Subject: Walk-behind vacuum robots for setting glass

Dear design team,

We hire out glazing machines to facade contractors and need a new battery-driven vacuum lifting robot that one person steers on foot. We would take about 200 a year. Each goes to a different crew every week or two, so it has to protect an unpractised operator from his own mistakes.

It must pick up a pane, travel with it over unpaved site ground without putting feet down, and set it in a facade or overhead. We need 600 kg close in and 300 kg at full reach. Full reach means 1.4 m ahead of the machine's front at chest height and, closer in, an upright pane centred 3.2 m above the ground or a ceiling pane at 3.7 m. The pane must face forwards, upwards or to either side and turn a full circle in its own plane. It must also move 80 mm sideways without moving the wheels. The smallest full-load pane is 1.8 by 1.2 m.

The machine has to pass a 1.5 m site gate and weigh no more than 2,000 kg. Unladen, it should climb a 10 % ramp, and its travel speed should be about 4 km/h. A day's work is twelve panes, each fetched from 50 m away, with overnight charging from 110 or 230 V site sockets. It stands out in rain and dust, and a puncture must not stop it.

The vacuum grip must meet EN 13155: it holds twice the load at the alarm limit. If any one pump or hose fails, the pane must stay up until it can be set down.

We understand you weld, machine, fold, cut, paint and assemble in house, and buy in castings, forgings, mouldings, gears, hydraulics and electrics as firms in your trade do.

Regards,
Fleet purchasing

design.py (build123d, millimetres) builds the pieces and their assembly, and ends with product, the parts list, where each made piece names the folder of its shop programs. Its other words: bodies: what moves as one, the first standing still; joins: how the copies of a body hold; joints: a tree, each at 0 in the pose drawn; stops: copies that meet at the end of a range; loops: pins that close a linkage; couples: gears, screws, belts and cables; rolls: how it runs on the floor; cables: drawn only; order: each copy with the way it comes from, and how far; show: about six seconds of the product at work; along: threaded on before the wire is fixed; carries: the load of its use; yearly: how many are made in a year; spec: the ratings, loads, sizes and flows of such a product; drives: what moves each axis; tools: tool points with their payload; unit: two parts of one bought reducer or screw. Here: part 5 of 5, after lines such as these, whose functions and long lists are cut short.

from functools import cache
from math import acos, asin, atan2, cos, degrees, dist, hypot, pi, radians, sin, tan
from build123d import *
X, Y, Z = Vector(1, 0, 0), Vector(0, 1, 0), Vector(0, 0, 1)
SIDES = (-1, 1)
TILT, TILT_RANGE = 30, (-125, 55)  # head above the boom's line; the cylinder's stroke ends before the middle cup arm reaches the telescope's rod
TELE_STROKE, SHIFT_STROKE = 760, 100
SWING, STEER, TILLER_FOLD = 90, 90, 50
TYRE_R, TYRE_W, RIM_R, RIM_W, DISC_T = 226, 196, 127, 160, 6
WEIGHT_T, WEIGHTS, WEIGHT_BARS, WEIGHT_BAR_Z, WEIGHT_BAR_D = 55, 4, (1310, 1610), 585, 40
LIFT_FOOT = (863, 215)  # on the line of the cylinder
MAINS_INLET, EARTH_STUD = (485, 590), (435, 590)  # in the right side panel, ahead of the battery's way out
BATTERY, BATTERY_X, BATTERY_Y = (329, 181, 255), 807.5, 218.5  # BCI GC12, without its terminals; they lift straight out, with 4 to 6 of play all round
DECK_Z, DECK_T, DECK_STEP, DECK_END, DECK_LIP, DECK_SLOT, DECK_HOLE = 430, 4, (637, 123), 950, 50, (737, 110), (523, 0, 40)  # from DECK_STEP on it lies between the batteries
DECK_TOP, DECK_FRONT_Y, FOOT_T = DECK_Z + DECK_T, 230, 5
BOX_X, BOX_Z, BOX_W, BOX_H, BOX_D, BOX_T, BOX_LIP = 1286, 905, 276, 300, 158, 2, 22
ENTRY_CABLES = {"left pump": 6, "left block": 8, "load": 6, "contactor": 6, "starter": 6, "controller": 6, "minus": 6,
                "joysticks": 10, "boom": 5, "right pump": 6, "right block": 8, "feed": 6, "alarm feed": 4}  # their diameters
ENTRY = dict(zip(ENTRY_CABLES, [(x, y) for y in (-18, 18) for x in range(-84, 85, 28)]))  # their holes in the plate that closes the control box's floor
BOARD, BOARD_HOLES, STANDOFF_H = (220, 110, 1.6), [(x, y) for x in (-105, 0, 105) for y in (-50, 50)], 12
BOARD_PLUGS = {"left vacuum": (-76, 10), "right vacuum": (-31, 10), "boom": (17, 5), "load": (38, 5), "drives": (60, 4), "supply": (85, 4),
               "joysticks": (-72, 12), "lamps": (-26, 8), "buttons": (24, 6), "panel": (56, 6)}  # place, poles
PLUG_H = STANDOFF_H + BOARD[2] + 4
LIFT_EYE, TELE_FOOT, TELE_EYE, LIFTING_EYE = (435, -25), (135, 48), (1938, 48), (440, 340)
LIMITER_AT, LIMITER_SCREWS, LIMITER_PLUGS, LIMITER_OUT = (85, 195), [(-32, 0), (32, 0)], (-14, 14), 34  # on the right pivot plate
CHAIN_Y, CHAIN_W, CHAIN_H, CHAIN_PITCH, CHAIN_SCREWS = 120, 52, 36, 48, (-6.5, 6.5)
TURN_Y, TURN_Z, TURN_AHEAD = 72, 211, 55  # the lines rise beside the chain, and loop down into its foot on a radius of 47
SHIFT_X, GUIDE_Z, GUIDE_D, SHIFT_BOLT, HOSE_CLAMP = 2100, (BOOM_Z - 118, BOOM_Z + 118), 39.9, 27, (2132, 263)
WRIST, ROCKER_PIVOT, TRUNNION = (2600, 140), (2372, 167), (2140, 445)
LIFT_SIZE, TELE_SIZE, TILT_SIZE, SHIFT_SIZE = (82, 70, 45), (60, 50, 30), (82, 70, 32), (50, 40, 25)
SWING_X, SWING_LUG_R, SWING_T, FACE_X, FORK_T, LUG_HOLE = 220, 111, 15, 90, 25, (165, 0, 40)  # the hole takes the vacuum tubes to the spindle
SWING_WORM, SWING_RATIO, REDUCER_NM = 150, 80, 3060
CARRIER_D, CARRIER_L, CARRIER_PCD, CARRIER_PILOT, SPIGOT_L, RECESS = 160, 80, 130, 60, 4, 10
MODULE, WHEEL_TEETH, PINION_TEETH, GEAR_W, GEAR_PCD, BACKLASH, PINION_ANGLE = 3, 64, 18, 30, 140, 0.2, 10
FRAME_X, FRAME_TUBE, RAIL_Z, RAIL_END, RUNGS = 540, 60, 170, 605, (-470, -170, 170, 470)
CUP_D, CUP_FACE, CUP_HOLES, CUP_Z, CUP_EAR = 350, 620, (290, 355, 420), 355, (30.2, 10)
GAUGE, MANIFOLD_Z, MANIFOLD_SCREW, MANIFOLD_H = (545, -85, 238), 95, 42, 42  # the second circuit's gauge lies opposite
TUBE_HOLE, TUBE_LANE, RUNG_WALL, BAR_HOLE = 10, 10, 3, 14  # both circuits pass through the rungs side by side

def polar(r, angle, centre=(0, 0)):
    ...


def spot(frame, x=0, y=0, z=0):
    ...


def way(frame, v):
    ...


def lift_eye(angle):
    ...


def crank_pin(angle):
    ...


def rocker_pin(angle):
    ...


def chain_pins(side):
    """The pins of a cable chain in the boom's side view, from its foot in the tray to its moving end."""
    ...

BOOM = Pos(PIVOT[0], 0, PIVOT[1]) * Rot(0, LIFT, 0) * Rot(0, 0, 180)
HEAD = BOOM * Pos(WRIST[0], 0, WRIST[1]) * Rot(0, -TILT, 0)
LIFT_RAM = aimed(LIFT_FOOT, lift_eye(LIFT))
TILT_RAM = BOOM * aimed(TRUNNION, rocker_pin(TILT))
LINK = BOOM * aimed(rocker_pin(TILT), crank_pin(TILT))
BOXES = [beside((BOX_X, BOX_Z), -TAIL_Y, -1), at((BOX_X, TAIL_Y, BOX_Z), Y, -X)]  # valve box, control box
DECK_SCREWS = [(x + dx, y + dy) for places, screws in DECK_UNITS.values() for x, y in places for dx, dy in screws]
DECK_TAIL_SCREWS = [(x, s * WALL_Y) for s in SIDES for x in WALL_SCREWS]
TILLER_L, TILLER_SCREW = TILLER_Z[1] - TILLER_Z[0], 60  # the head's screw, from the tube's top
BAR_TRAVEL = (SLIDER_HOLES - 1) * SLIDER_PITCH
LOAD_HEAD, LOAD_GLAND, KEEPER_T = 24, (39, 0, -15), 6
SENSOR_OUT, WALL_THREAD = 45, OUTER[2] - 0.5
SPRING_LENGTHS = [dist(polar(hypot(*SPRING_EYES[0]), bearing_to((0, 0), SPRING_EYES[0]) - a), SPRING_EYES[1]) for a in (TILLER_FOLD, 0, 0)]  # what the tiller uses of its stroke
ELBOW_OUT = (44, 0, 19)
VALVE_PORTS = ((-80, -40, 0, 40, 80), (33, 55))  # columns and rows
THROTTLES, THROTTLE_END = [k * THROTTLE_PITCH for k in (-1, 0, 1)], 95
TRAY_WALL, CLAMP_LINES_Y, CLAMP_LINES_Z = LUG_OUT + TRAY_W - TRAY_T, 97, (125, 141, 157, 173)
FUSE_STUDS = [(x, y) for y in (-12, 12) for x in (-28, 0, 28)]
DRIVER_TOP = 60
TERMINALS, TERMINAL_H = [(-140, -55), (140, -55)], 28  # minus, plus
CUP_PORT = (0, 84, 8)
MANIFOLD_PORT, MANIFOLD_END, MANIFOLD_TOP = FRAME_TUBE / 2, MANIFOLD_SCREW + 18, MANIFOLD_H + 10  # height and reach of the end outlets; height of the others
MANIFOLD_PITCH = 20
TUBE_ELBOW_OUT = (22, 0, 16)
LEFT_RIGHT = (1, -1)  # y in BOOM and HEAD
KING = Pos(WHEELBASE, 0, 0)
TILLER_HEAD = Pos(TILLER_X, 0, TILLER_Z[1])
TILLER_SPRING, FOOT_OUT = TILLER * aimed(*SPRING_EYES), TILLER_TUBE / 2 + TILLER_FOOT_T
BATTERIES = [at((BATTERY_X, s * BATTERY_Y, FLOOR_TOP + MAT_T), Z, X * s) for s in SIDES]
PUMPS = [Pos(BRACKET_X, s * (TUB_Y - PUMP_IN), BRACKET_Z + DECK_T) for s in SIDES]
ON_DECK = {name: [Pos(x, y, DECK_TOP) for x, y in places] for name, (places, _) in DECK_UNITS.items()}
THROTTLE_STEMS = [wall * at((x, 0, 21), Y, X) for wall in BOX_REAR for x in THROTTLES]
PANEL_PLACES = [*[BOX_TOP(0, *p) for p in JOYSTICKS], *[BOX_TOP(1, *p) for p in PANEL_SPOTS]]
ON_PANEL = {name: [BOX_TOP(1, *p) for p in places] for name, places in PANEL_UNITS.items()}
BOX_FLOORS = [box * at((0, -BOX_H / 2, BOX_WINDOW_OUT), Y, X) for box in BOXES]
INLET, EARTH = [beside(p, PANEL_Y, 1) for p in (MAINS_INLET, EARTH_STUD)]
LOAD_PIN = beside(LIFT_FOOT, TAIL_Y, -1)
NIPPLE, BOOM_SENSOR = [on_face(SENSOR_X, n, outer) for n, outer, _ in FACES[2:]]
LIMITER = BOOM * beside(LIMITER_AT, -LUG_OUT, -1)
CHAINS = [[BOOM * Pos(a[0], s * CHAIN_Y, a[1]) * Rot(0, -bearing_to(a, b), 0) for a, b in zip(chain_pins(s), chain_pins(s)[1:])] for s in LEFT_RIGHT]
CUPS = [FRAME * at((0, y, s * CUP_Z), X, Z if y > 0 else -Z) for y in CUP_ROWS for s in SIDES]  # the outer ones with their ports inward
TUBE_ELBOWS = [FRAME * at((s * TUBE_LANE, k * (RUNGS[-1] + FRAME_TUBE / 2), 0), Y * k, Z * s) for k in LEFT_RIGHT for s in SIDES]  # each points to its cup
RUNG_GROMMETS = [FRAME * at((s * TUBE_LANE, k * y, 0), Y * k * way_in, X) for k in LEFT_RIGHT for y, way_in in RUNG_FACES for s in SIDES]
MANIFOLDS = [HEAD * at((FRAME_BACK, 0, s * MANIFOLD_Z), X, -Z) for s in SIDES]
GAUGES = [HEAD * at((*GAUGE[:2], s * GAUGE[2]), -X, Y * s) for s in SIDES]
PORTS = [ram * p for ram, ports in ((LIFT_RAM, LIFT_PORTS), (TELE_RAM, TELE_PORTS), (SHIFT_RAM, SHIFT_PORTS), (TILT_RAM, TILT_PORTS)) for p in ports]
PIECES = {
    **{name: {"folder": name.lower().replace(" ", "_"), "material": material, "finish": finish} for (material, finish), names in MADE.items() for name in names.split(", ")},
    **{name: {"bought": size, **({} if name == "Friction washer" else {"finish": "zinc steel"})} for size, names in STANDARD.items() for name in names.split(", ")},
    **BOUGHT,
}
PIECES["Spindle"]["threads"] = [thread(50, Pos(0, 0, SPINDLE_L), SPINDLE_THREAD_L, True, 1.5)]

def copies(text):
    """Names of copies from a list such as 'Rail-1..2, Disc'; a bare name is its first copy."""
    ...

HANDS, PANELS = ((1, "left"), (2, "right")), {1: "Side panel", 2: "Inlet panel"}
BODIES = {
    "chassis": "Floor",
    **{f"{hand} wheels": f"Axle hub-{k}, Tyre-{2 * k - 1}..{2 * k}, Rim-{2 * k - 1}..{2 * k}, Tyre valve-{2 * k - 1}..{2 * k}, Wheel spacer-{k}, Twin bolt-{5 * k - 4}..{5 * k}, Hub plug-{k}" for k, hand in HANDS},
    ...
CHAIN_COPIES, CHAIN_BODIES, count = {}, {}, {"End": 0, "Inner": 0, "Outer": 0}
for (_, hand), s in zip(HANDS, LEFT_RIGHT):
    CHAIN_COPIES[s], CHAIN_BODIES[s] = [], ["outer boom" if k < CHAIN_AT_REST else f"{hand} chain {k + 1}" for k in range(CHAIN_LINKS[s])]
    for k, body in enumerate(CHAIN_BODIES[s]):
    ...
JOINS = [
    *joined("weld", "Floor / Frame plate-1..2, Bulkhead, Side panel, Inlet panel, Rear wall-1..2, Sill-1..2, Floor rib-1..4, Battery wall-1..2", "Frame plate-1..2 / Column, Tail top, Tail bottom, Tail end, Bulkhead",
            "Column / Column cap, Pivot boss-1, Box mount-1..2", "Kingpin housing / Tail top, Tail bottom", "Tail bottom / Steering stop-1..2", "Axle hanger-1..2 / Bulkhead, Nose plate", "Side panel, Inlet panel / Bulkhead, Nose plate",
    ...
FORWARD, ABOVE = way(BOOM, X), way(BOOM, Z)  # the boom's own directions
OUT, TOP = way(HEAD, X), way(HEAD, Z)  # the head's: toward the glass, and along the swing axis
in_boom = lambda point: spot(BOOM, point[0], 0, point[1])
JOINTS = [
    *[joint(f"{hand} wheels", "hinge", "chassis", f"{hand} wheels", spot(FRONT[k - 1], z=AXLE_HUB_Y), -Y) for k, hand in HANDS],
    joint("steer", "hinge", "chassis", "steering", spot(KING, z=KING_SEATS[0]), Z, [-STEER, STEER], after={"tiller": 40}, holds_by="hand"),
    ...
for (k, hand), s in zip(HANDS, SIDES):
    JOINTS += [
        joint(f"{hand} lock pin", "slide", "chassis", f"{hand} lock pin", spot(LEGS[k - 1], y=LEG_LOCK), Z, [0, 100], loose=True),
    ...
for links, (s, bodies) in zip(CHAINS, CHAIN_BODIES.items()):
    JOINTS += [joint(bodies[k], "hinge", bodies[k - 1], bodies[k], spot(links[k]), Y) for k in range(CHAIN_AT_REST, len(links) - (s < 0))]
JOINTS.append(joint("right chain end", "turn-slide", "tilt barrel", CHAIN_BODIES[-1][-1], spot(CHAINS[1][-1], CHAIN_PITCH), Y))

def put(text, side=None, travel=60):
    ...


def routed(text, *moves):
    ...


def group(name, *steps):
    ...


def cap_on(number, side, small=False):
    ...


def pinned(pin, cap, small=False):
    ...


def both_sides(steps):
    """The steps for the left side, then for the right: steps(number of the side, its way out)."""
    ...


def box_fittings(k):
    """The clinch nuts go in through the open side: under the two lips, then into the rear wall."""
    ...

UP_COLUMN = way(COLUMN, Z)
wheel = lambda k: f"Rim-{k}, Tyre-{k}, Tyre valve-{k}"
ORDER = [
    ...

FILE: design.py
    group("cup frame", put("Centre plate"), put("Frame hub", OUT, 100), put("Rung-2..3", OUT), put("Rail-1..2", OUT), put("Rung-1, Rung-4", OUT, 80), put("Cup arm-1", -TOP), put("Cup arm-2", TOP), put("Gauge bracket-1", -TOP), put("Gauge bracket-2", TOP),
          put("Gear wheel", -OUT), put("Gear screw-1..6", OUT, 80), put("Spindle cup-1, Spindle cone-1", -OUT, 40), put("Spindle cup-2, Spindle cone-2", OUT, 40), put("Spindle seal-1", -OUT, 15), put("Spindle seal-2", OUT, 15),
          put("Manifold-1..2", OUT, 80), put("Manifold screw-1..4", OUT), put("Vacuum gauge-1..2", -OUT), put("Lock nut-7..8", OUT, 25), put("Tube elbow-1..2", -Y), put("Tube elbow-3..4", Y),
          *[put(f"Rung grommet-{k + 1}..{k + 2}", way(RUNG_GROMMETS[k], -Z), 10) for k in range(0, len(RUNG_GROMMETS), 2)]),
    # running gear
    put("Bulkhead grommet", -X, 20), put("Notch grommet-1..2", UP_COLUMN, 70), put("Big bush-1", -Y), put("Big bush-2", Y), put("Transaxle, Axle hub-1..2", -Z, 400), put("Axle bolt-1..8", -Z, 40),
    *both_sides(lambda k, out: [put(wheel(2 * k - 1), out, 250), put(f"Wheel spacer-{k}", out, 120), put(wheel(2 * k), out, 150), put(f"Twin bolt-{5 * k - 4}..{5 * k}", out, 250), put(f"Hub plug-{k}", out, 20)]),
    put("Kingpin cup-1, Kingpin cone-1", -Z, 40), put("Kingpin seal-1", -Z, 20), put("Kingpin cup-2, Kingpin cone-2", Z, 40), put("Kingpin seal-2", Z, 20),
    group("kingpin", put("Kingpin"), put("Rear axle", Y, 230), put("Steering peg", -X, 35)), put("@kingpin", -Z, 260),
    put("Seal ring", Z, 40), put("Steering key", X, 15), put("@steering arm", Z, 50), *cap_on(16, Z),
    *both_sides(lambda k, out: [group(f"rear hub {k}", put(f"Rear hub-{k}"), put(f"Hub outer ring-{2 * k - 1}, Hub inner ring-{2 * k - 1}", -out, 20), put(f"Hub outer ring-{2 * k}, Hub inner ring-{2 * k}", out, 20)),
                                put(f"@rear hub {k}", out, 80), *cap_on(4 + k, out, True), put(wheel(4 + k), out, 160), put(f"Wheel lock washer-{5 * k - 4}..{5 * k}", out, 25), put(f"Wheel bolt-{5 * k - 4}..{5 * k}", out, 30),
                                put(f"@leg {k}", out, 150), put(f"Leg pin-{k}", Z, 95), *cap_on(2 + k, -Z, True), put(f"Leg lock pin-{k}", Z, 100)]),
    # counterweights, before any boom
    *[put(f"Counterweight-{k}", -Y if k <= WEIGHTS else Y, 250) for k in range(1, 2 * WEIGHTS + 1)], *cap_on("8..9", -Y), *cap_on("10..11", Y),
    # under the hood
    put("Lift barrel, Lift rod", way(LIFT_RAM, Z), 200), *[routed(name, Y * 200, Z * 600) for name in ("Load pin", "Lock washer-19", "Keeper screw")], *cap_on(4, -Y), put("Elbow-1", way(PORTS[0], Z), 15), put("Elbow-2", way(PORTS[1], Z), 15),
    group("deck", put("Deck"), put(f"Deck nut-1..{len(DECK_SCREWS)}", -Z, 10), put("Deck grommet", -Z, 10)), put("@deck", Z, 400), put("Lock washer-9..10", X, 20), put("Deck bolt-1..2", X, 25),
    *[put(f"{name}-1..{len(places)}", Z, 350) for name, places in ON_DECK.items()], put("Small lock washer-9..12", Z, 20), put(f"Deck screw-1..{len(DECK_SCREWS + DECK_TAIL_SCREWS)}", Z, 20),
    put("Mains inlet", Y, 50), put(f"Panel nut-{len(PANEL_PLACES) + 1}", -Y, 35), put("Earth stud", Y, 25), put("Earth nut", -Y, 20),
    *both_sides(lambda k, out: [put(f"Battery mat-{k}", Z, 600), put(f"Battery-{k}", Z, 600), group(f"bracket {k}", put(f"Battery bracket-{k}"), put(f"Pump stud-{2 * k - 1}..{2 * k}", -Z, 20)), put(f"@bracket {k}", Z, 350),
                                put(f"Bracket bolt-{2 * k - 1}..{2 * k}", out, 25), put(f"Bracket nut-{2 * k - 1}..{2 * k}", -out, 20), put(f"Vacuum pump-{k}", Z, 350), put(f"Pump nut-{2 * k - 1}..{2 * k}", Z, 20)]),
    # boxes
    group("valve box", put("Valve box"), *box_fittings(0), put("Box grommet", -Z, 10), put("Joystick base-1..3, Joystick-1..3", Z, 50), put("Panel nut-1..3", -Z, 45), put("Throttle bank-1, Throttle stem-1..3", X, 20), put("Throttle screw-1..2", X, 20)),
    group("control box", put("Control box"), put("Standoff-1..6", -Y, 15), *box_fittings(1), put("Entry plate", -Z, 10),
          *[put(f"{name}-1..{len(places)}", Z, 50) for name, places in ON_PANEL.items()], routed(f"Panel nut-4..7, Panel nut-10..{len(PANEL_PLACES)}", Z * -45, Y * 150),
          *[routed(f"Panel nut-{k}", Z * -45, X * s * -20, Y * 150) for k, s in zip((8, 9), SIDES)],
          put("Throttle bank-2, Throttle stem-4..6", X, 20), put("Throttle screw-3..4", X, 20)),
    put("@valve box", -Y), put("Valve bank", -Y, 170), put("Lock washer-11..14", -Y, 170), put("Box screw-1..4", -Y, 170),
    put("@control box", Y), put("Lock washer-15..18", Y, 170), put("Box screw-5..8", Y, 170), put("Relay board", Y, 170), put("Board screw-1..6", Y, 170),
    *both_sides(lambda k, out: [group(f"lid {k}", put(f"Box lid-{k}"), put(f"Lid gasket-{k}", -out, 10)), put(f"@lid {k}", out), put(f"Lid screw-{6 * k - 5}..{6 * k}", out, 15)]),
    # booms and head
    put("@booms", Z, 300), *pinned("Main pin-1", 1), *pinned("Main pin-2", 2),
    put("Stop sleeve", -Y, 45), put("@tiller", Z, 200), put("Friction washer-1..2", Z, 70), put("Tiller bolt", -Y, 90), put("Tiller nut", Y, 35), put("Tiller stop bolt", -Y, 80), put("Tiller stop nut", Y, 25),
    put("Spring screw", -Y, 70), put("Spring nut", Y, 20),
    put("@carriage", FORWARD, 150), put("Guide bar-1..2", -Y, 300), *cap_on("12..13", -Y), *cap_on("14..15", Y),
    put("Shift barrel, Shift rod", -Y, 210), put("Shift screw-1..4", -Y, 45), put("Shift rod screw", Y, 100), put("Elbow-5..6", -Y, 15), put("Hose clamp", -Y), put("Clamp screw", -Y),
    group("linkage", put("@rocker"), put("@link", ABOVE, 150), put("Tilt barrel, Tilt rod", -way(TILT_RAM, Z), 100), *pinned("Link pin-1", 1, True), put("@knuckle", OUT, 150), *pinned("Link pin-2", 2, True)),
    put("@linkage", ABOVE, 450), *pinned("Ram pin-3", 7), *pinned("Main pin-3", 3),
    *both_sides(lambda k, out: [put(f"Trunnion pin-{k}", out, 40), put(f"Trunnion screw-{4 * k - 3}..{4 * k}", out, 30)]), put("Elbow-7..8", way(PORTS[6], Z), 15),
    *[put(", ".join(links), ABOVE, 400) for links in CHAIN_COPIES.values()], *[routed(f"Chain screw-{2 * k - 1}..{2 * k}", ABOVE * 100, Y * s * 100) for k, s in zip((1, 2), SIDES)],
    put("Left chain pin", -Y, 80), put("Right chain pin", Y, 190),
    routed("@swing body", TOP * (SPIGOT_L + 0.5), OUT * 200), put("Centring sleeve", TOP, 45), put("Carrier screw-1..8", -TOP, 50),
    put("Swing gearbox, Swing output, Swing motor", TOP, 100), put("Gearbox screw-1..4", TOP, 110),
    put("@cup frame", OUT, 150), put("Spindle ring", OUT, 30), put("Locknut", OUT, 30), put("@cup bar 1", -Y, 620), put("@cup bar 2", Y, 620), put("Keep pin-1..4", -OUT, 70),
    put("Frame lock pin-1, Frame lock pin-3", -TOP, 80), put("Frame lock pin-2, Frame lock pin-4", TOP, 80), put("Tube plug-1, Tube plug-3, Tube plug-5", -TOP, 20), put("Tube plug-2, Tube plug-4, Tube plug-6", TOP, 20),
    *[step for k, cup in enumerate(CUPS, 1) for step in (put(f"Cup back-{k}, Cup pad-{k}", OUT, 70), put(f"Cup bolt-{k}", -way(cup, Y), 200), routed(f"Lock nut-{k}", way(cup, Y) * 20, OUT * -80))],
    routed("Hood", Z * 150, X * -1500), *both_sides(lambda k, out: [put(f"Small lock washer-{4 * k - 3}..{4 * k}", out, 15), put(f"Hood screw-{4 * k - 3}..{4 * k}", out, 15)]),
]

# ---- Cables, hoses and tubes

def cable(d, finish, *legs):
    """A line through corners, given in legs of (body, frame, points); each corner is rounded as far as its neighbours allow."""
    points = [(body, spot(frame, *p)) for body, frame, run in legs for p in run]
    spans = [b - a for (_, a), (_, b) in zip(points, points[1:])]
    through = [[*points[0], spans[0].normalized()]]
    for k, (body, p) in enumerate(points[1:-1]):
        before, after = spans[k], spans[k + 1]
        reach = min(before.length / (2 if k else 1), after.length / (2 if k + 2 < len(spans) else 1), 12 * d)
        through += [[body, p + side * reach * span.normalized(), span.normalized()] for side, span in zip(SIDES, (before, after))]
    through.append([*points[-1], spans[-1].normalized()])
    return {"d": d, "finish": finish, "through": [s for s, last in zip(through, [None, *through]) if not last or (s[1] - last[1]).length > 1]}


fixed = lambda *points: ("chassis", Location(), points)
on_boom = lambda body, *points: (body, BOOM, points)
on_head = lambda body, *points: (body, HEAD, points)
into_elbow = lambda k, body, lead=60: (body, PORTS[k], [(ELBOW_OUT[0] + lead, 0, ELBOW_OUT[2]), ELBOW_OUT])
RED_WIRE, BLACK_WIRE, HOSE, TUBE = "#b3121b rubber", "black rubber", "#1c1d1f rubber", "#b9bdc0 plastic"
GAP_Z = 715  # between the counterweights and the boxes


def bridge(d, finish, a, b, z):
    """Over the deck, from the top of one terminal to the top of another."""
    return cable(d, finish, fixed(a, (*a[:2], z), (*b[:2], z), b))


def through_floor(name, z=708):
    """Down through the cable's own hole in the floor of the control box."""
    x, y, floor = spot(BOX_FLOORS[1], *ENTRY[name])
    return [(x, y, floor + 45), (x, y, z)]


def at_plug(name, edge, lead=25, aside=0):
    """From a plug on the relay board's lower (-1) or upper (1) edge."""
    return [tuple(spot(BOXES[1], BOARD_PLUGS[name][0] + aside, edge * (BOARD[1] / 2 + out), PLUG_H)) for out in (0, lead)]


def from_valve(column, row, z=GAP_Z):
    """From a port under the valve bank out through the floor of its box."""
    x, y, top = spot(BOXES[0], VALVE_PORTS[0][column], -62, BOX_T + VALVE_PORTS[1][row])
    return fixed((x, y, top), (x, y, z))


def stem(k, end, lead):
    """The last stretch to the upper (1) or lower (-1) end of a throttle valve."""
    x, y, z = spot(THROTTLE_STEMS[k], z=end * THROTTLE_END)
    return [(x, y, z + end * lead), (x, y, z)]


def round_pivot(s, lane):
    """The slack loop behind the boom's pivot."""
    return on_boom("outer boom", (-165 + 8 * lane, s * (150 - 14 * lane), 150), (20, s * (130 - 10 * lane), 165))


def up_the_boom(s, lane):
    """Round the pivot, along the tray, up beside the chain, over and down into its foot, and through it."""
    z, (y, lift), pins, bodies = CLAMP_LINES_Z[lane], ((-13, 0), (13, 0), (0, -5), (0, 5))[lane], chain_pins(s), CHAIN_BODIES[s]
    (foot, floor), high = pins[0], (s * (TURN_Y + y), TURN_Z - lift)
    tray = on_boom("outer boom", *[(x, s * CLAMP_LINES_Y, z) for x in (150, 300)], *[(x, s * (TURN_Y + 4), z) for x in (380, foot - 260)],
                   (foot - 80, *high), (foot + TURN_AHEAD, *high), (foot + TURN_AHEAD, s * (CHAIN_Y + y), floor + lift))
    return [round_pivot(s, lane), tray, *[(body, link, [(0, s * y, -lift)]) for body, link in list(zip(bodies, CHAINS[s < 0]))[1:]]]


def coil(start, end, hand, turns=4, r=28):
    """The corners of a coiled tube that runs nearly along z."""
    steps = 4 * turns
    return [Vector(start) + (Vector(end) - Vector(start)) * k / steps + Vector(*polar(r, 180 - 90 * k * hand)) for k in range(steps + 1)]


def cup_port(k, body):
    return (body, CUPS[k], [(*CUP_PORT[:2], -55), CUP_PORT])


def on_deck(name, x, y, z, k=0):
    return tuple(spot(ON_DECK[name][k], x, y, z))


def down_to(end, z):
    return [(*end[:2], z), end]


def along_lane(y, z, front=740):
    """Forward between the lift cylinder and a battery."""
    return [(990, y, z), (front, y, z)]


def from_driver(k, y, lane):
    """From a terminal of a head driver out through the left notch."""
    return [*down_to(on_deck("Head driver", 18, y, DRIVER_TOP, k), 615 + y)[::-1], (1000, -135 - y, 630), (1050, lane, 716)]


POLES = [[tuple(spot(battery, *p, BATTERY[2] + TERMINAL_H)) for p in TERMINALS] for battery in BATTERIES]
CONTROL_FUSE, FUSE_FEED, DRIVE_FUSE, HEAD_FEED, HEAD_FUSE, ALARM_FUSE = [on_deck("Fuse block", *p, 46) for p in FUSE_STUDS]
CONTACTOR_OUT, CONTACTOR_IN = [on_deck("Contactor", s * 15, 0, 101) for s in SIDES]
MINUS, *MOTOR_POLES, PLUS = [on_deck("Controller", 55, y, 70) for y in (-40, -20, 0, 40)]
controller_plug = lambda y: on_deck("Controller", -45, y, 72)
from_panel = lambda name, k=0, x=0: tuple(spot(ON_PANEL[name][k], x, 0, -40))
to_pump = lambda k: [tuple(spot(PUMPS[k], x, 0, z)) for x, z in ((150, 170), (150, 46), (76, 46))]
PANEL_LEADS = {"panel": [("Key switch", 0), ("Stop button", 0), ("Battery gauge", 0)], "buttons": [("Grip button", 0), ("Release button", 0), ("Release button", 1)],
               "lamps": [("Vacuum lamp", 0), ("Vacuum lamp", 1), ("Alarm lamp", 0), ("Overload lamp", 0)]}
OIL = {"telescope": (2, (0, 5)), "shift": (3, (1, 2)), "tilt": (4, (3, 4))}  # each cylinder's valve (its column of ports), and the throttles of its two lines
oil_line = lambda name, line: fixed(*stem(OIL[name][1][line], 1, 70)[::-1])

# Supply: two 12 V 150 Ah batteries in series, to the fuse block. The charger feeds them at 20 A through the control rail's 30 A fuse;
# its mains lead comes from the inlet in the right side panel, whose earth goes to a stud of its own.
#   Drive rail, 24 V, 250 A fuse, behind the contactor, which the key switch and the stop button drop:
#     transaxle motor (150 A) and its brake from the traction controller; power pack motor (105 A) from its own starter solenoid;
#     through a 30 A fuse of their own the two head drivers: swing motor (11 A, limited to 11.5) with its brake, rotation motor (8 A, limited to 16),
#     and the limit switches of both. The third joystick works them.
#   The other 30 A fuse and the main switch feed the relay board, which has three fuses of its own.
#   Control rail, 24 V 7.5 A, behind the key switch and the stop button:
#     valve solenoids and flow regulator (1.3 A each) from the joysticks, which also pull in the starter solenoid through the board's diodes;
#     the coils of contactor and relays; the controller, to which the tiller's throttle and belly switch go; load pin, load limiter with the boom sensor, and overload lamp.
#     Over the load limit (the higher one while the boom is in) the lamp sounds, and lift and telescope-out are dead; with the boom in it may still be lowered.
#     The bistable vacuum valves grip by one button, and release only while both release buttons are held: one switches their plus, one their minus.
#   Two pump rails, 24 V 5 A each, behind the main switch only: each pump (2.5 A) from a relay that its pump switch works, between -65 and -70 kPa.
#   Alarm rail, 24 V, from the battery by a 3 A fuse and the main switch's second pole: each circuit's alarm switch lights a green lamp and holds a relay in;
#     if gripping cups fall short of -60 kPa, or a wire breaks, the relay drops: the alarm sounds, and lift-up and telescope-out are dead.
CABLES = [
    # battery cables, 35 mm2
    bridge(12, BLACK_WIRE, POLES[0][1], POLES[1][0], 625),
    bridge(12, RED_WIRE, POLES[1][1], FUSE_FEED, 560),
    cable(12, BLACK_WIRE, fixed(*down_to(POLES[0][0], 600)[::-1], (880, MINUS[1], 600), *down_to(MINUS, 600))),
    bridge(12, RED_WIRE, DRIVE_FUSE, CONTACTOR_IN, 600),
    bridge(12, RED_WIRE, CONTACTOR_OUT, PLUS, 590),
    bridge(12, RED_WIRE, CONTACTOR_OUT, on_deck("Power pack", 0, 130, 205), 695),
    bridge(12, BLACK_WIRE, MINUS, on_deck("Power pack", 0, 240, 177), 675),
    *[cable(12, finish, fixed(*down_to(pole, 550)[::-1], *[(DECK_HOLE[0] - 3, 7 * s, z) for z in (550, 366)], (235, 7 * s, 366), (235, 10 * s + 10, 540), *down_to((110, 10 * s + 10, TYRE_R + 258), 540)))
      for finish, pole, s in zip((RED_WIRE, BLACK_WIRE), MOTOR_POLES, SIDES)],
    # the head drivers' supply, 4 mm2
    bridge(6, RED_WIRE, CONTACTOR_OUT, HEAD_FEED, 570),
    *[cable(6, RED_WIRE, fixed(*down_to(HEAD_FUSE, 548 + 8 * k)[::-1], (830, 112, 548 + 8 * k), *[(722, y, 548 + 8 * k) for y in (112, -93)], *down_to(on_deck("Head driver", -18, -10, DRIVER_TOP, k), 548 + 8 * k))) for k in (0, 1)],
    *[bridge(6, BLACK_WIRE, MINUS, on_deck("Head driver", -18, 10, DRIVER_TOP, k), 566 + 8 * k) for k in (0, 1)],
    # brake and speed sensor, tiller, charger
    cable(6, BLACK_WIRE, fixed(*down_to(controller_plug(18), 530)[::-1], (DECK_HOLE[0] + 10, 0, 530), (DECK_HOLE[0] + 10, 0, 395), (235, 0, 395), (215, 125, 378), (175, 125, 378))),
    cable(6, BLACK_WIRE, ("tiller", TILLER_HEAD, [(11, 0, -TILLER_SCREW - 20), (11, 0, -200), (12, 12, -360), (12, 12, -470), (0, 14, -520), (-75, 14, -520)]), ("steering", KING, [(0, 50, 810)]),
          fixed((1420, 84, 742), (1200, 103, 735), (1060, 103, 735), *along_lane(62, 720), *down_to(controller_plug(0), 640))),
    *[cable(5, finish, fixed(*[on_deck("Charger", x, y, z) for x, z in ((72, 40), (100, 40), (100, 110))], *down_to(end, z))) for finish, y, end, z in ((RED_WIRE, 48, CONTROL_FUSE, 580), (BLACK_WIRE, -40, MINUS, 580))],
    cable(8, BLACK_WIRE, ("chassis", INLET, [(3, 0, -40)]), fixed(*[on_deck("Charger", x, 28, z) for x, z in ((-152, MAINS_INLET[1] - DECK_TOP), (-140, 25), (-72, 25))])),
    cable(3, "#7fae2a rubber", ("chassis", INLET, [(-5, 0, -40), (-5, 0, -65)]), ("chassis", EARTH, [(0, 0, -65), (0, 0, -20)])),
    # the control and alarm rails, and from the relay board to the deck: contactor, starter solenoid, controller, vacuum pumps and blocks, load pin
    *[cable(ENTRY_CABLES[name], RED_WIRE, fixed(*down_to(stud, z)[::-1], (990, 110, z), (1060, y, 708), (1140, y, 708), *through_floor(name)[::-1], *down_to(from_panel("Main switch", x=x), 860)))
      for name, stud, z, y, x in (("feed", CONTROL_FUSE, 640, 190, 5), ("alarm feed", ALARM_FUSE, 625, 197, 0))],
    cable(8, RED_WIRE, fixed(*down_to(from_panel("Main switch", x=-5), 930)[::-1], (1225, 140, 910), (1201, 152, 812), *at_plug("supply", -1, 38, -4)[::-1])),
    *[cable(ENTRY_CABLES[name], BLACK_WIRE, fixed(*at_plug(plug, -1, aside=aside), *through_floor(name), (1140, y, 708), (1060, y, 708), *run)) for name, plug, aside, y, run in (
        ("minus", "supply", 5, 134, [*along_lane(62, 645), *down_to(MINUS, 645)]),
        ("contactor", "drives", 0, 112, [*along_lane(103, 660, 850), *down_to(on_deck("Contactor", 0, 18, 85), 660)]),
        ("starter", "drives", -5, 119, [*along_lane(78, 680), *[on_deck("Power pack", x, 130, 186) for x in (130, 25)]]),
        ("controller", "drives", 5, 126, [*along_lane(62, 700), *down_to(controller_plug(-18), 620)]),
        ("load", "load", 0, 142, [(1010, 85, 460), *[tuple(spot(LOAD_PIN, x, 0, LOAD_GLAND[2])) for x in (90, LOAD_GLAND[0])]]),
        ("left pump", "left vacuum", -15, 150, [(1070, 80, 625), (1070, -240, 625), *to_pump(0)]),
        ("left block", "left vacuum", 5, 159, [*along_lane(70, 660), *down_to(on_deck("Vacuum valve", 20, 0, 95), 660)]),
        ("right pump", "right vacuum", -15, 170, to_pump(1)),
        ("right block", "right vacuum", 5, 180, [*along_lane(118, 680), *down_to(on_deck("Vacuum valve", 20, 0, 95, 1), 680)]))],
    cable(ENTRY_CABLES["boom"], BLACK_WIRE, fixed(*at_plug("boom", -1), *through_floor("boom"), (1452, 233, 708), (1452, 233, 1020)), round_pivot(-1, 1.5), ("outer boom", LIMITER, [(LIMITER_PLUGS[0], 0, z) for z in (LIMITER_OUT + 34, LIMITER_OUT)])),
    cable(5, BLACK_WIRE, ("outer boom", LIMITER, [(LIMITER_PLUGS[1], 0, z) for z in (LIMITER_OUT, LIMITER_OUT + 34)]), ("outer boom", BOOM_SENSOR, [(0, 0, SENSOR_OUT + 35), (0, 0, SENSOR_OUT)])),
    # panel units, joysticks, the loom between the boxes, and the third joystick's leads to the head drivers
    *[cable(4, BLACK_WIRE, fixed(*down_to(from_panel(*lead), 995)[::-1], *at_plug(plug, 1, aside=7.6 * (k + 0.5 - len(leads) / 2))[::-1])) for plug, leads in PANEL_LEADS.items() for k, lead in enumerate(leads)],
    *[cable(6, BLACK_WIRE, ("chassis", place, [(0, 0, -40), (0, 0, -100)])) for place in PANEL_PLACES[:3]],
    cable(ENTRY_CABLES["joysticks"], BLACK_WIRE, fixed((1358, -184, 905), (1358, -217, 905), (1365, -217, 830), (1380, -170, 780), (1380, -170, 700), (1420, -60, 700), (1420, 100, 700),
                                                       *through_floor("joysticks", 700)[::-1], (1370, 166, 1000), *at_plug("joysticks", 1, 40)[::-1])),
    *[cable(5, BLACK_WIRE, fixed(*from_driver(k, -10, -194 - 7 * k), (1185, -194 - 7 * k, 716), (1185, -185 + 7 * k, 800), (1165, -125, 850), (1165, -125, 895 + 20 * k), (1186, -125, 895 + 20 * k))) for k in (0, 1)],
    # head motors, each with its limit switches and the swing with its brake: a loop beside the wrist's axis, and for the rotation a second one over the swing's
    cable(9, BLACK_WIRE, fixed(*from_driver(0, 10, -212), (1400, -212, 716), (1490, -100, 730), (1490, -100, 1020)), *up_the_boom(1, 2),
          on_boom("inner boom", (1932, CHAIN_Y, 262), (1975, 166, HOSE_CLAMP[1] + 15), (2060, 162, HOSE_CLAMP[1] + 15), (2220, 162, HOSE_CLAMP[1] + 15)), on_boom("carriage", (2480, 215, 215)),
          on_head("knuckle", (10, 130, 10), (75, 75, 70), (110, 50, 272), (162, -15, 272), (162, -70, 272))),
    cable(9, BLACK_WIRE, fixed(*from_driver(1, 10, -223), (1410, -223, 716), (1500, -90, 730), (1500, -90, 1020)), *up_the_boom(1, 3),
          on_boom("inner boom", (1930, CHAIN_Y, 258), (1972, 166, HOSE_CLAMP[1] - 15), (2060, 162, HOSE_CLAMP[1] - 15), (2220, 162, HOSE_CLAMP[1] - 15)), on_boom("carriage", (2480, 225, 200)),
          on_head("knuckle", (15, 140, 0), (85, 85, 65), (120, 60, 188), (SWING_X, 22, 188)), on_head("swing body", (340, 100, 175), (385, 135, 40), (385, 175, -130), (342, 175, -235), (342, 122, -235))),
    # oil: pressure and return, lift, then the six lines that pass the throttle valves
    *[cable(12, HOSE, from_valve(0, row), fixed((1050, -105 - 22 * row, GAP_Z), (930, -70 - 16 * row, 660), (740, -70 - 16 * row, 660), *[on_deck("Power pack", x, 12 + 36 * row, 141) for x in (170, 72)])) for row in (0, 1)],
    cable(12, HOSE, from_valve(1, 0, 700), fixed((1190, -160, 706), (1040, -160, 706), (900, -70, 700)), ("lift barrel", LIFT_RAM, [(-74, 0, 490)]), into_elbow(0, "lift barrel", 80)),
    cable(12, HOSE, from_valve(1, 1, 700), fixed((1190, -180, 706), (1040, -180, 706), (930, -110, 690), (830, -90, 690)), into_elbow(1, "lift barrel", 230)),
    *[cable(10, HOSE, from_valve(column, 1 - line, 700), fixed(*stem(k, -1, 70))) for column, throttles in OIL.values() for line, k in enumerate(throttles) if k < 3],
    *[cable(10, HOSE, from_valve(column, 1 - line, 712 + 12 * (5 - k)), fixed((1422 - 14 * k, 15 - 15 * k, 712 + 12 * (5 - k)), (1422 - 14 * k, 70, 712), *stem(k, -1, 60)))
      for column, throttles in OIL.values() for line, k in enumerate(throttles) if k >= 3],
    *[cable(10, HOSE, oil_line("telescope", line), round_pivot(s, -1), on_boom("outer boom", (90, s * 95, 80)), into_elbow(2 + line, "outer boom", 50)) for line, s in enumerate(LEFT_RIGHT)],
    *[cable(10, HOSE, oil_line("shift", line), *up_the_boom(1, line), on_boom("inner boom", (1935, CHAIN_Y - 13 + 26 * line, 258)), into_elbow(4 + line, "inner boom")) for line in (0, 1)],
    cable(10, HOSE, oil_line("tilt", 1), *up_the_boom(-1, 0), into_elbow(7, "tilt barrel")),
    cable(10, HOSE, oil_line("tilt", 0), *up_the_boom(-1, 1), on_boom("tilt barrel", (1752, -133, 520), (1850, -80, 565)), into_elbow(6, "tilt barrel", 90)),
]

# Two vacuum circuits: pump, valve block, tank, boom, spindle, manifold, gauge, three cups. Each has the middle cup on its own side and both outer cups
# on the other, so that either alone stands round the pane's centre: of 600 kg held flat its cups take 2.9, 1.5 and 1.5 kN, and each holds 5.0 at -60 kPa.
for k, s in enumerate(SIDES):
    lane, on_manifold = 2 + k, lambda y, *heights: ("cup frame", MANIFOLDS[k], [(0, y, z) for z in heights])
    CABLES += [
        cable(8, TUBE, fixed(*down_to(tuple(spot(PUMPS[k], -35, 0, 124)), 600)[::-1], (700, s * 140, 600), *down_to(on_deck("Vacuum valve", -18, 0, 115, k), 600))),
        cable(8, TUBE, fixed(*down_to(on_deck("Vacuum tank", 0, 0, 266, k), 735)[::-1], *[on_deck("Vacuum valve", x, 0, z, k) for x, z in ((-75, 290), (-75, 30), (-38, 30))])),
        cable(8, TUBE, fixed(*[on_deck("Vacuum valve", x, -8 * s, z, k) for x, z in ((38, 30), (68, 30), (68, 130))], *along_lane(s * 122, 645, 720)[::-1], (1060, s * 122, 650), (1065, 205 + 12 * k, 660), (1090, 205 + 12 * k, 712),
                             (1452, 214 + 10 * k, 706), (1452, 214 + 10 * k, 1020)), *up_the_boom(-1, lane),
              on_boom("tilt barrel", (1742 + 6 * k, -CHAIN_Y, 522 - 6 * k), (1820, -150, 505), (1900, -140, 390 + 12 * k)), on_boom("carriage", (2080, -130, 400 + 12 * k), (2400, -110, 280 + 12 * k), (2520, -150, 170 + 12 * k)),
              on_head("knuckle", (25, -115, 5 * s), (100, -72, 90 + 10 * s), (120, 5 * s, 208), (SWING_X, 5 * s, 208)),
              on_head("swing body", *[(SWING_X + LUG_HOLE[0], 5 * s, z) for z in (208, 60, 0)], (460, 5 * s, 0), (546, 5 * s, 0), (604, 5 * s, 0)), on_manifold(0, 94, MANIFOLD_TOP)),
        cable(6, TUBE, on_manifold(-MANIFOLD_PITCH, MANIFOLD_TOP, 86), ("cup frame", GAUGES[k], [(0, 0, -51), (0, 0, -24)])),
        cable(6, TUBE, on_manifold(MANIFOLD_PITCH, MANIFOLD_TOP, 82), on_head("cup frame", (582, 90, s * 222), (490, 85, s * 245)), cup_port(2 + k, "cup frame")),
    ]
    for j, ((_, hand), side) in enumerate(zip(HANDS, LEFT_RIGHT)):
        x, elbow, bar = FRAME_X - s * TUBE_LANE, TUBE_ELBOWS[2 * j + 1 - k], f"{hand} cup bar"
        CABLES += [
            cable(6, TUBE, on_head("cup frame", (FRAME_X, side * MANIFOLD_END, s * MANIFOLD_Z), (FRAME_X, side * 88, s * MANIFOLD_Z), (x, side * 88, 0)), ("cup frame", elbow, [(0, 0, -12)])),
            cable(6, TUBE, ("cup frame", elbow, [TUBE_ELBOW_OUT, (70, 0, TUBE_ELBOW_OUT[2])]), on_head("cup frame", (480, side * 516, -s * 120)),
                  on_head(bar, *coil((478, side * 520, -s * 205), (478, side * 545, -s * 310), side)), cup_port(4 * j + 1 - k, bar)),
        ]

# ---- Drives, at 180 bar and 5 l/min
PRESSURE = 18
push = lambda size: PRESSURE * pi / 4 * size[1] ** 2
pull = lambda size: PRESSURE * pi / 4 * (size[1] ** 2 - size[2] ** 2)
LIFT_ARM = (dist(LIFT_FOOT, lift_eye(1)) - dist(LIFT_FOOT, lift_eye(-1))) / radians(2) / 1000  # m, boom level
TILT_ARM = (dist(TRUNNION, rocker_pin(-1)) - dist(TRUNNION, rocker_pin(1))) / radians(2) / 1000  # m, head in line with the boom
SWING_NM = 0.64 * SWING_WORM * 0.48 * SWING_RATIO * 0.8  # 200 W at 3000 rpm; the two worms pass 48% and bear 46 N m, the reducer passes 80%
ROTATION_NM = 0.48 * 900 * 0.3 * WHEEL_TEETH / PINION_TEETH * 0.97  # 150 W at 3000 rpm


def drive(name, fixed, moving, rated, peak, speed):
    return {"joint": name, "by": [fixed, moving], "rated": round(rated), "peak": round(peak), "speed": speed, "brake": True}


product = {
    "name": "Six-cup rough-terrain glazing robot",
    "yearly": 200,
    "pieces": PIECES,
    "bodies": {name: copies(text) for name, text in BODIES.items()},
    "joins": JOINS,
    "joints": JOINTS,
    "loops": [
        {"between": ["lift rod", "outer boom"], "at": in_boom(LIFT_EYE), "axis": Y},
        {"between": ["spring rod", "steering"], "at": spot(TILLER_SPRING, z=SPRING_LENGTHS[1]), "axis": Y},
        {"between": ["link", "knuckle"], "at": in_boom(crank_pin(TILT)), "axis": Y},
        {"between": ["tilt rod", "rocker"], "at": spot(LINK), "axis": Y},
        {"between": [CHAIN_BODIES[1][-1], "inner boom"], "at": spot(CHAINS[0][-1], CHAIN_PITCH), "axis": Y},
        {"between": CHAIN_BODIES[-1][-2:], "at": spot(CHAINS[1][-1]), "axis": Y},
    ],
    "couples": [
        {"follows": "pinion", "drive": "rotate", "ratio": -WHEEL_TEETH / PINION_TEETH, "between": ["Pinion-1", "Gear wheel-1"]},
        {"follows": "swing input", "drive": "swing", "ratio": -SWING_RATIO, "between": ["Reducer input-1", "Reducer case-1"], "unit": True},
    ],
    "stops": [
        *[{"joint": "steer", "at": s * STEER, "between": ["Steering peg-1", f"Steering stop-{k}"]} for k, s in ((1, 1), (2, -1))],
        *[{"joint": "tiller", "at": a, "between": ["Stop sleeve-1", "Tiller ear-1"]} for a in (0, TILLER_FOLD)],
        *[{"joint": f"{hand} outrigger", "at": 0, "between": [f"Leg-{k}", f"Leg stop-{k}"]} for k, hand in HANDS],
        *[{"joint": f"{hand} cup bar", "at": a, "between": [f"Slider-{2 * k}", f"Keep pin-{2 * k}"]} for k, hand in HANDS for a in (0, BAR_TRAVEL)],
        *[{"joint": "side shift", "at": s * SHIFT_STROKE / 2, "between": [f"Big bush-{2 + k}", f"End plate-{k}"]} for k, s in zip((1, 2), SIDES)],
        *[{"joint": "telescope", "at": a, "between": ["Telescope rod-1", "Telescope barrel-1"]} for a in (-TELE_STROKE, 0)],
    ],
    "rolls": {"along": -X, "wheels": [["left wheels", "Tyre-1"], ["right wheels", "Tyre-3"], ["left rear wheel", "Tyre-5"], ["right rear wheel", "Tyre-6"]]},
    "drives": [
        *[drive(f"{hand} wheels", "Transaxle-1", f"Axle hub-{k}", 220, 550, 350) for k, hand in HANDS],  # 3 kW at 5 km/h
        drive("lift", "Lift barrel-1", "Lift rod-1", push(LIFT_SIZE) * LIFT_ARM, push(LIFT_SIZE) * LIFT_ARM, 3),  # the relief valve sets both
        drive("telescope", "Telescope barrel-1", "Telescope rod-1", pull(TELE_SIZE), push(TELE_SIZE), 42),
        drive("side shift", "Shift barrel-1", "Shift rod-1", pull(SHIFT_SIZE), push(SHIFT_SIZE), 20),
        drive("tilt", "Tilt barrel-1", "Tilt rod-1", pull(TILT_SIZE) * TILT_ARM, push(TILT_SIZE) * TILT_ARM, 12),
        drive("swing", "Swing gearbox-1", "Swing output-1", SWING_NM, REDUCER_NM, 1.5),  # a full pane overhead asks 2700; the driver limits the peak
        drive("rotate", "Rotation gearbox-1", "Rotation output-1", ROTATION_NM, 2 * ROTATION_NM, 5.6),
    ],
    "tools": [{"on": "Centre plate-1", "at": spot(HEAD, CUP_FACE), "payload_kg": 600}],
    "carries": [{"on": copies("Cup back-1..6"), "newtons": 5900}],  # a pane of 600 kg
    "cables": CABLES,
    "order": ORDER,
    "show": [
        {"move": {"lift": -58, "telescope": -700, "tilt": -32}, "seconds": 1.8},
        {"move": {"roll": 600}, "seconds": 1},
        {"move": {"rotate": 90, "lift": -25, "tilt": -65, "telescope": -300}, "seconds": 1.5},
        {"move": {"swing": 30, "side shift": 50, "telescope": -10}, "seconds": 1},
        {"move": {"swing": 0, "side shift": 0, "rotate": 0, "lift": 0, "tilt": 0, "roll": 0}, "seconds": 1.7},
    ],
    "spec": {"grams": 1750000, "volts": 24},
}
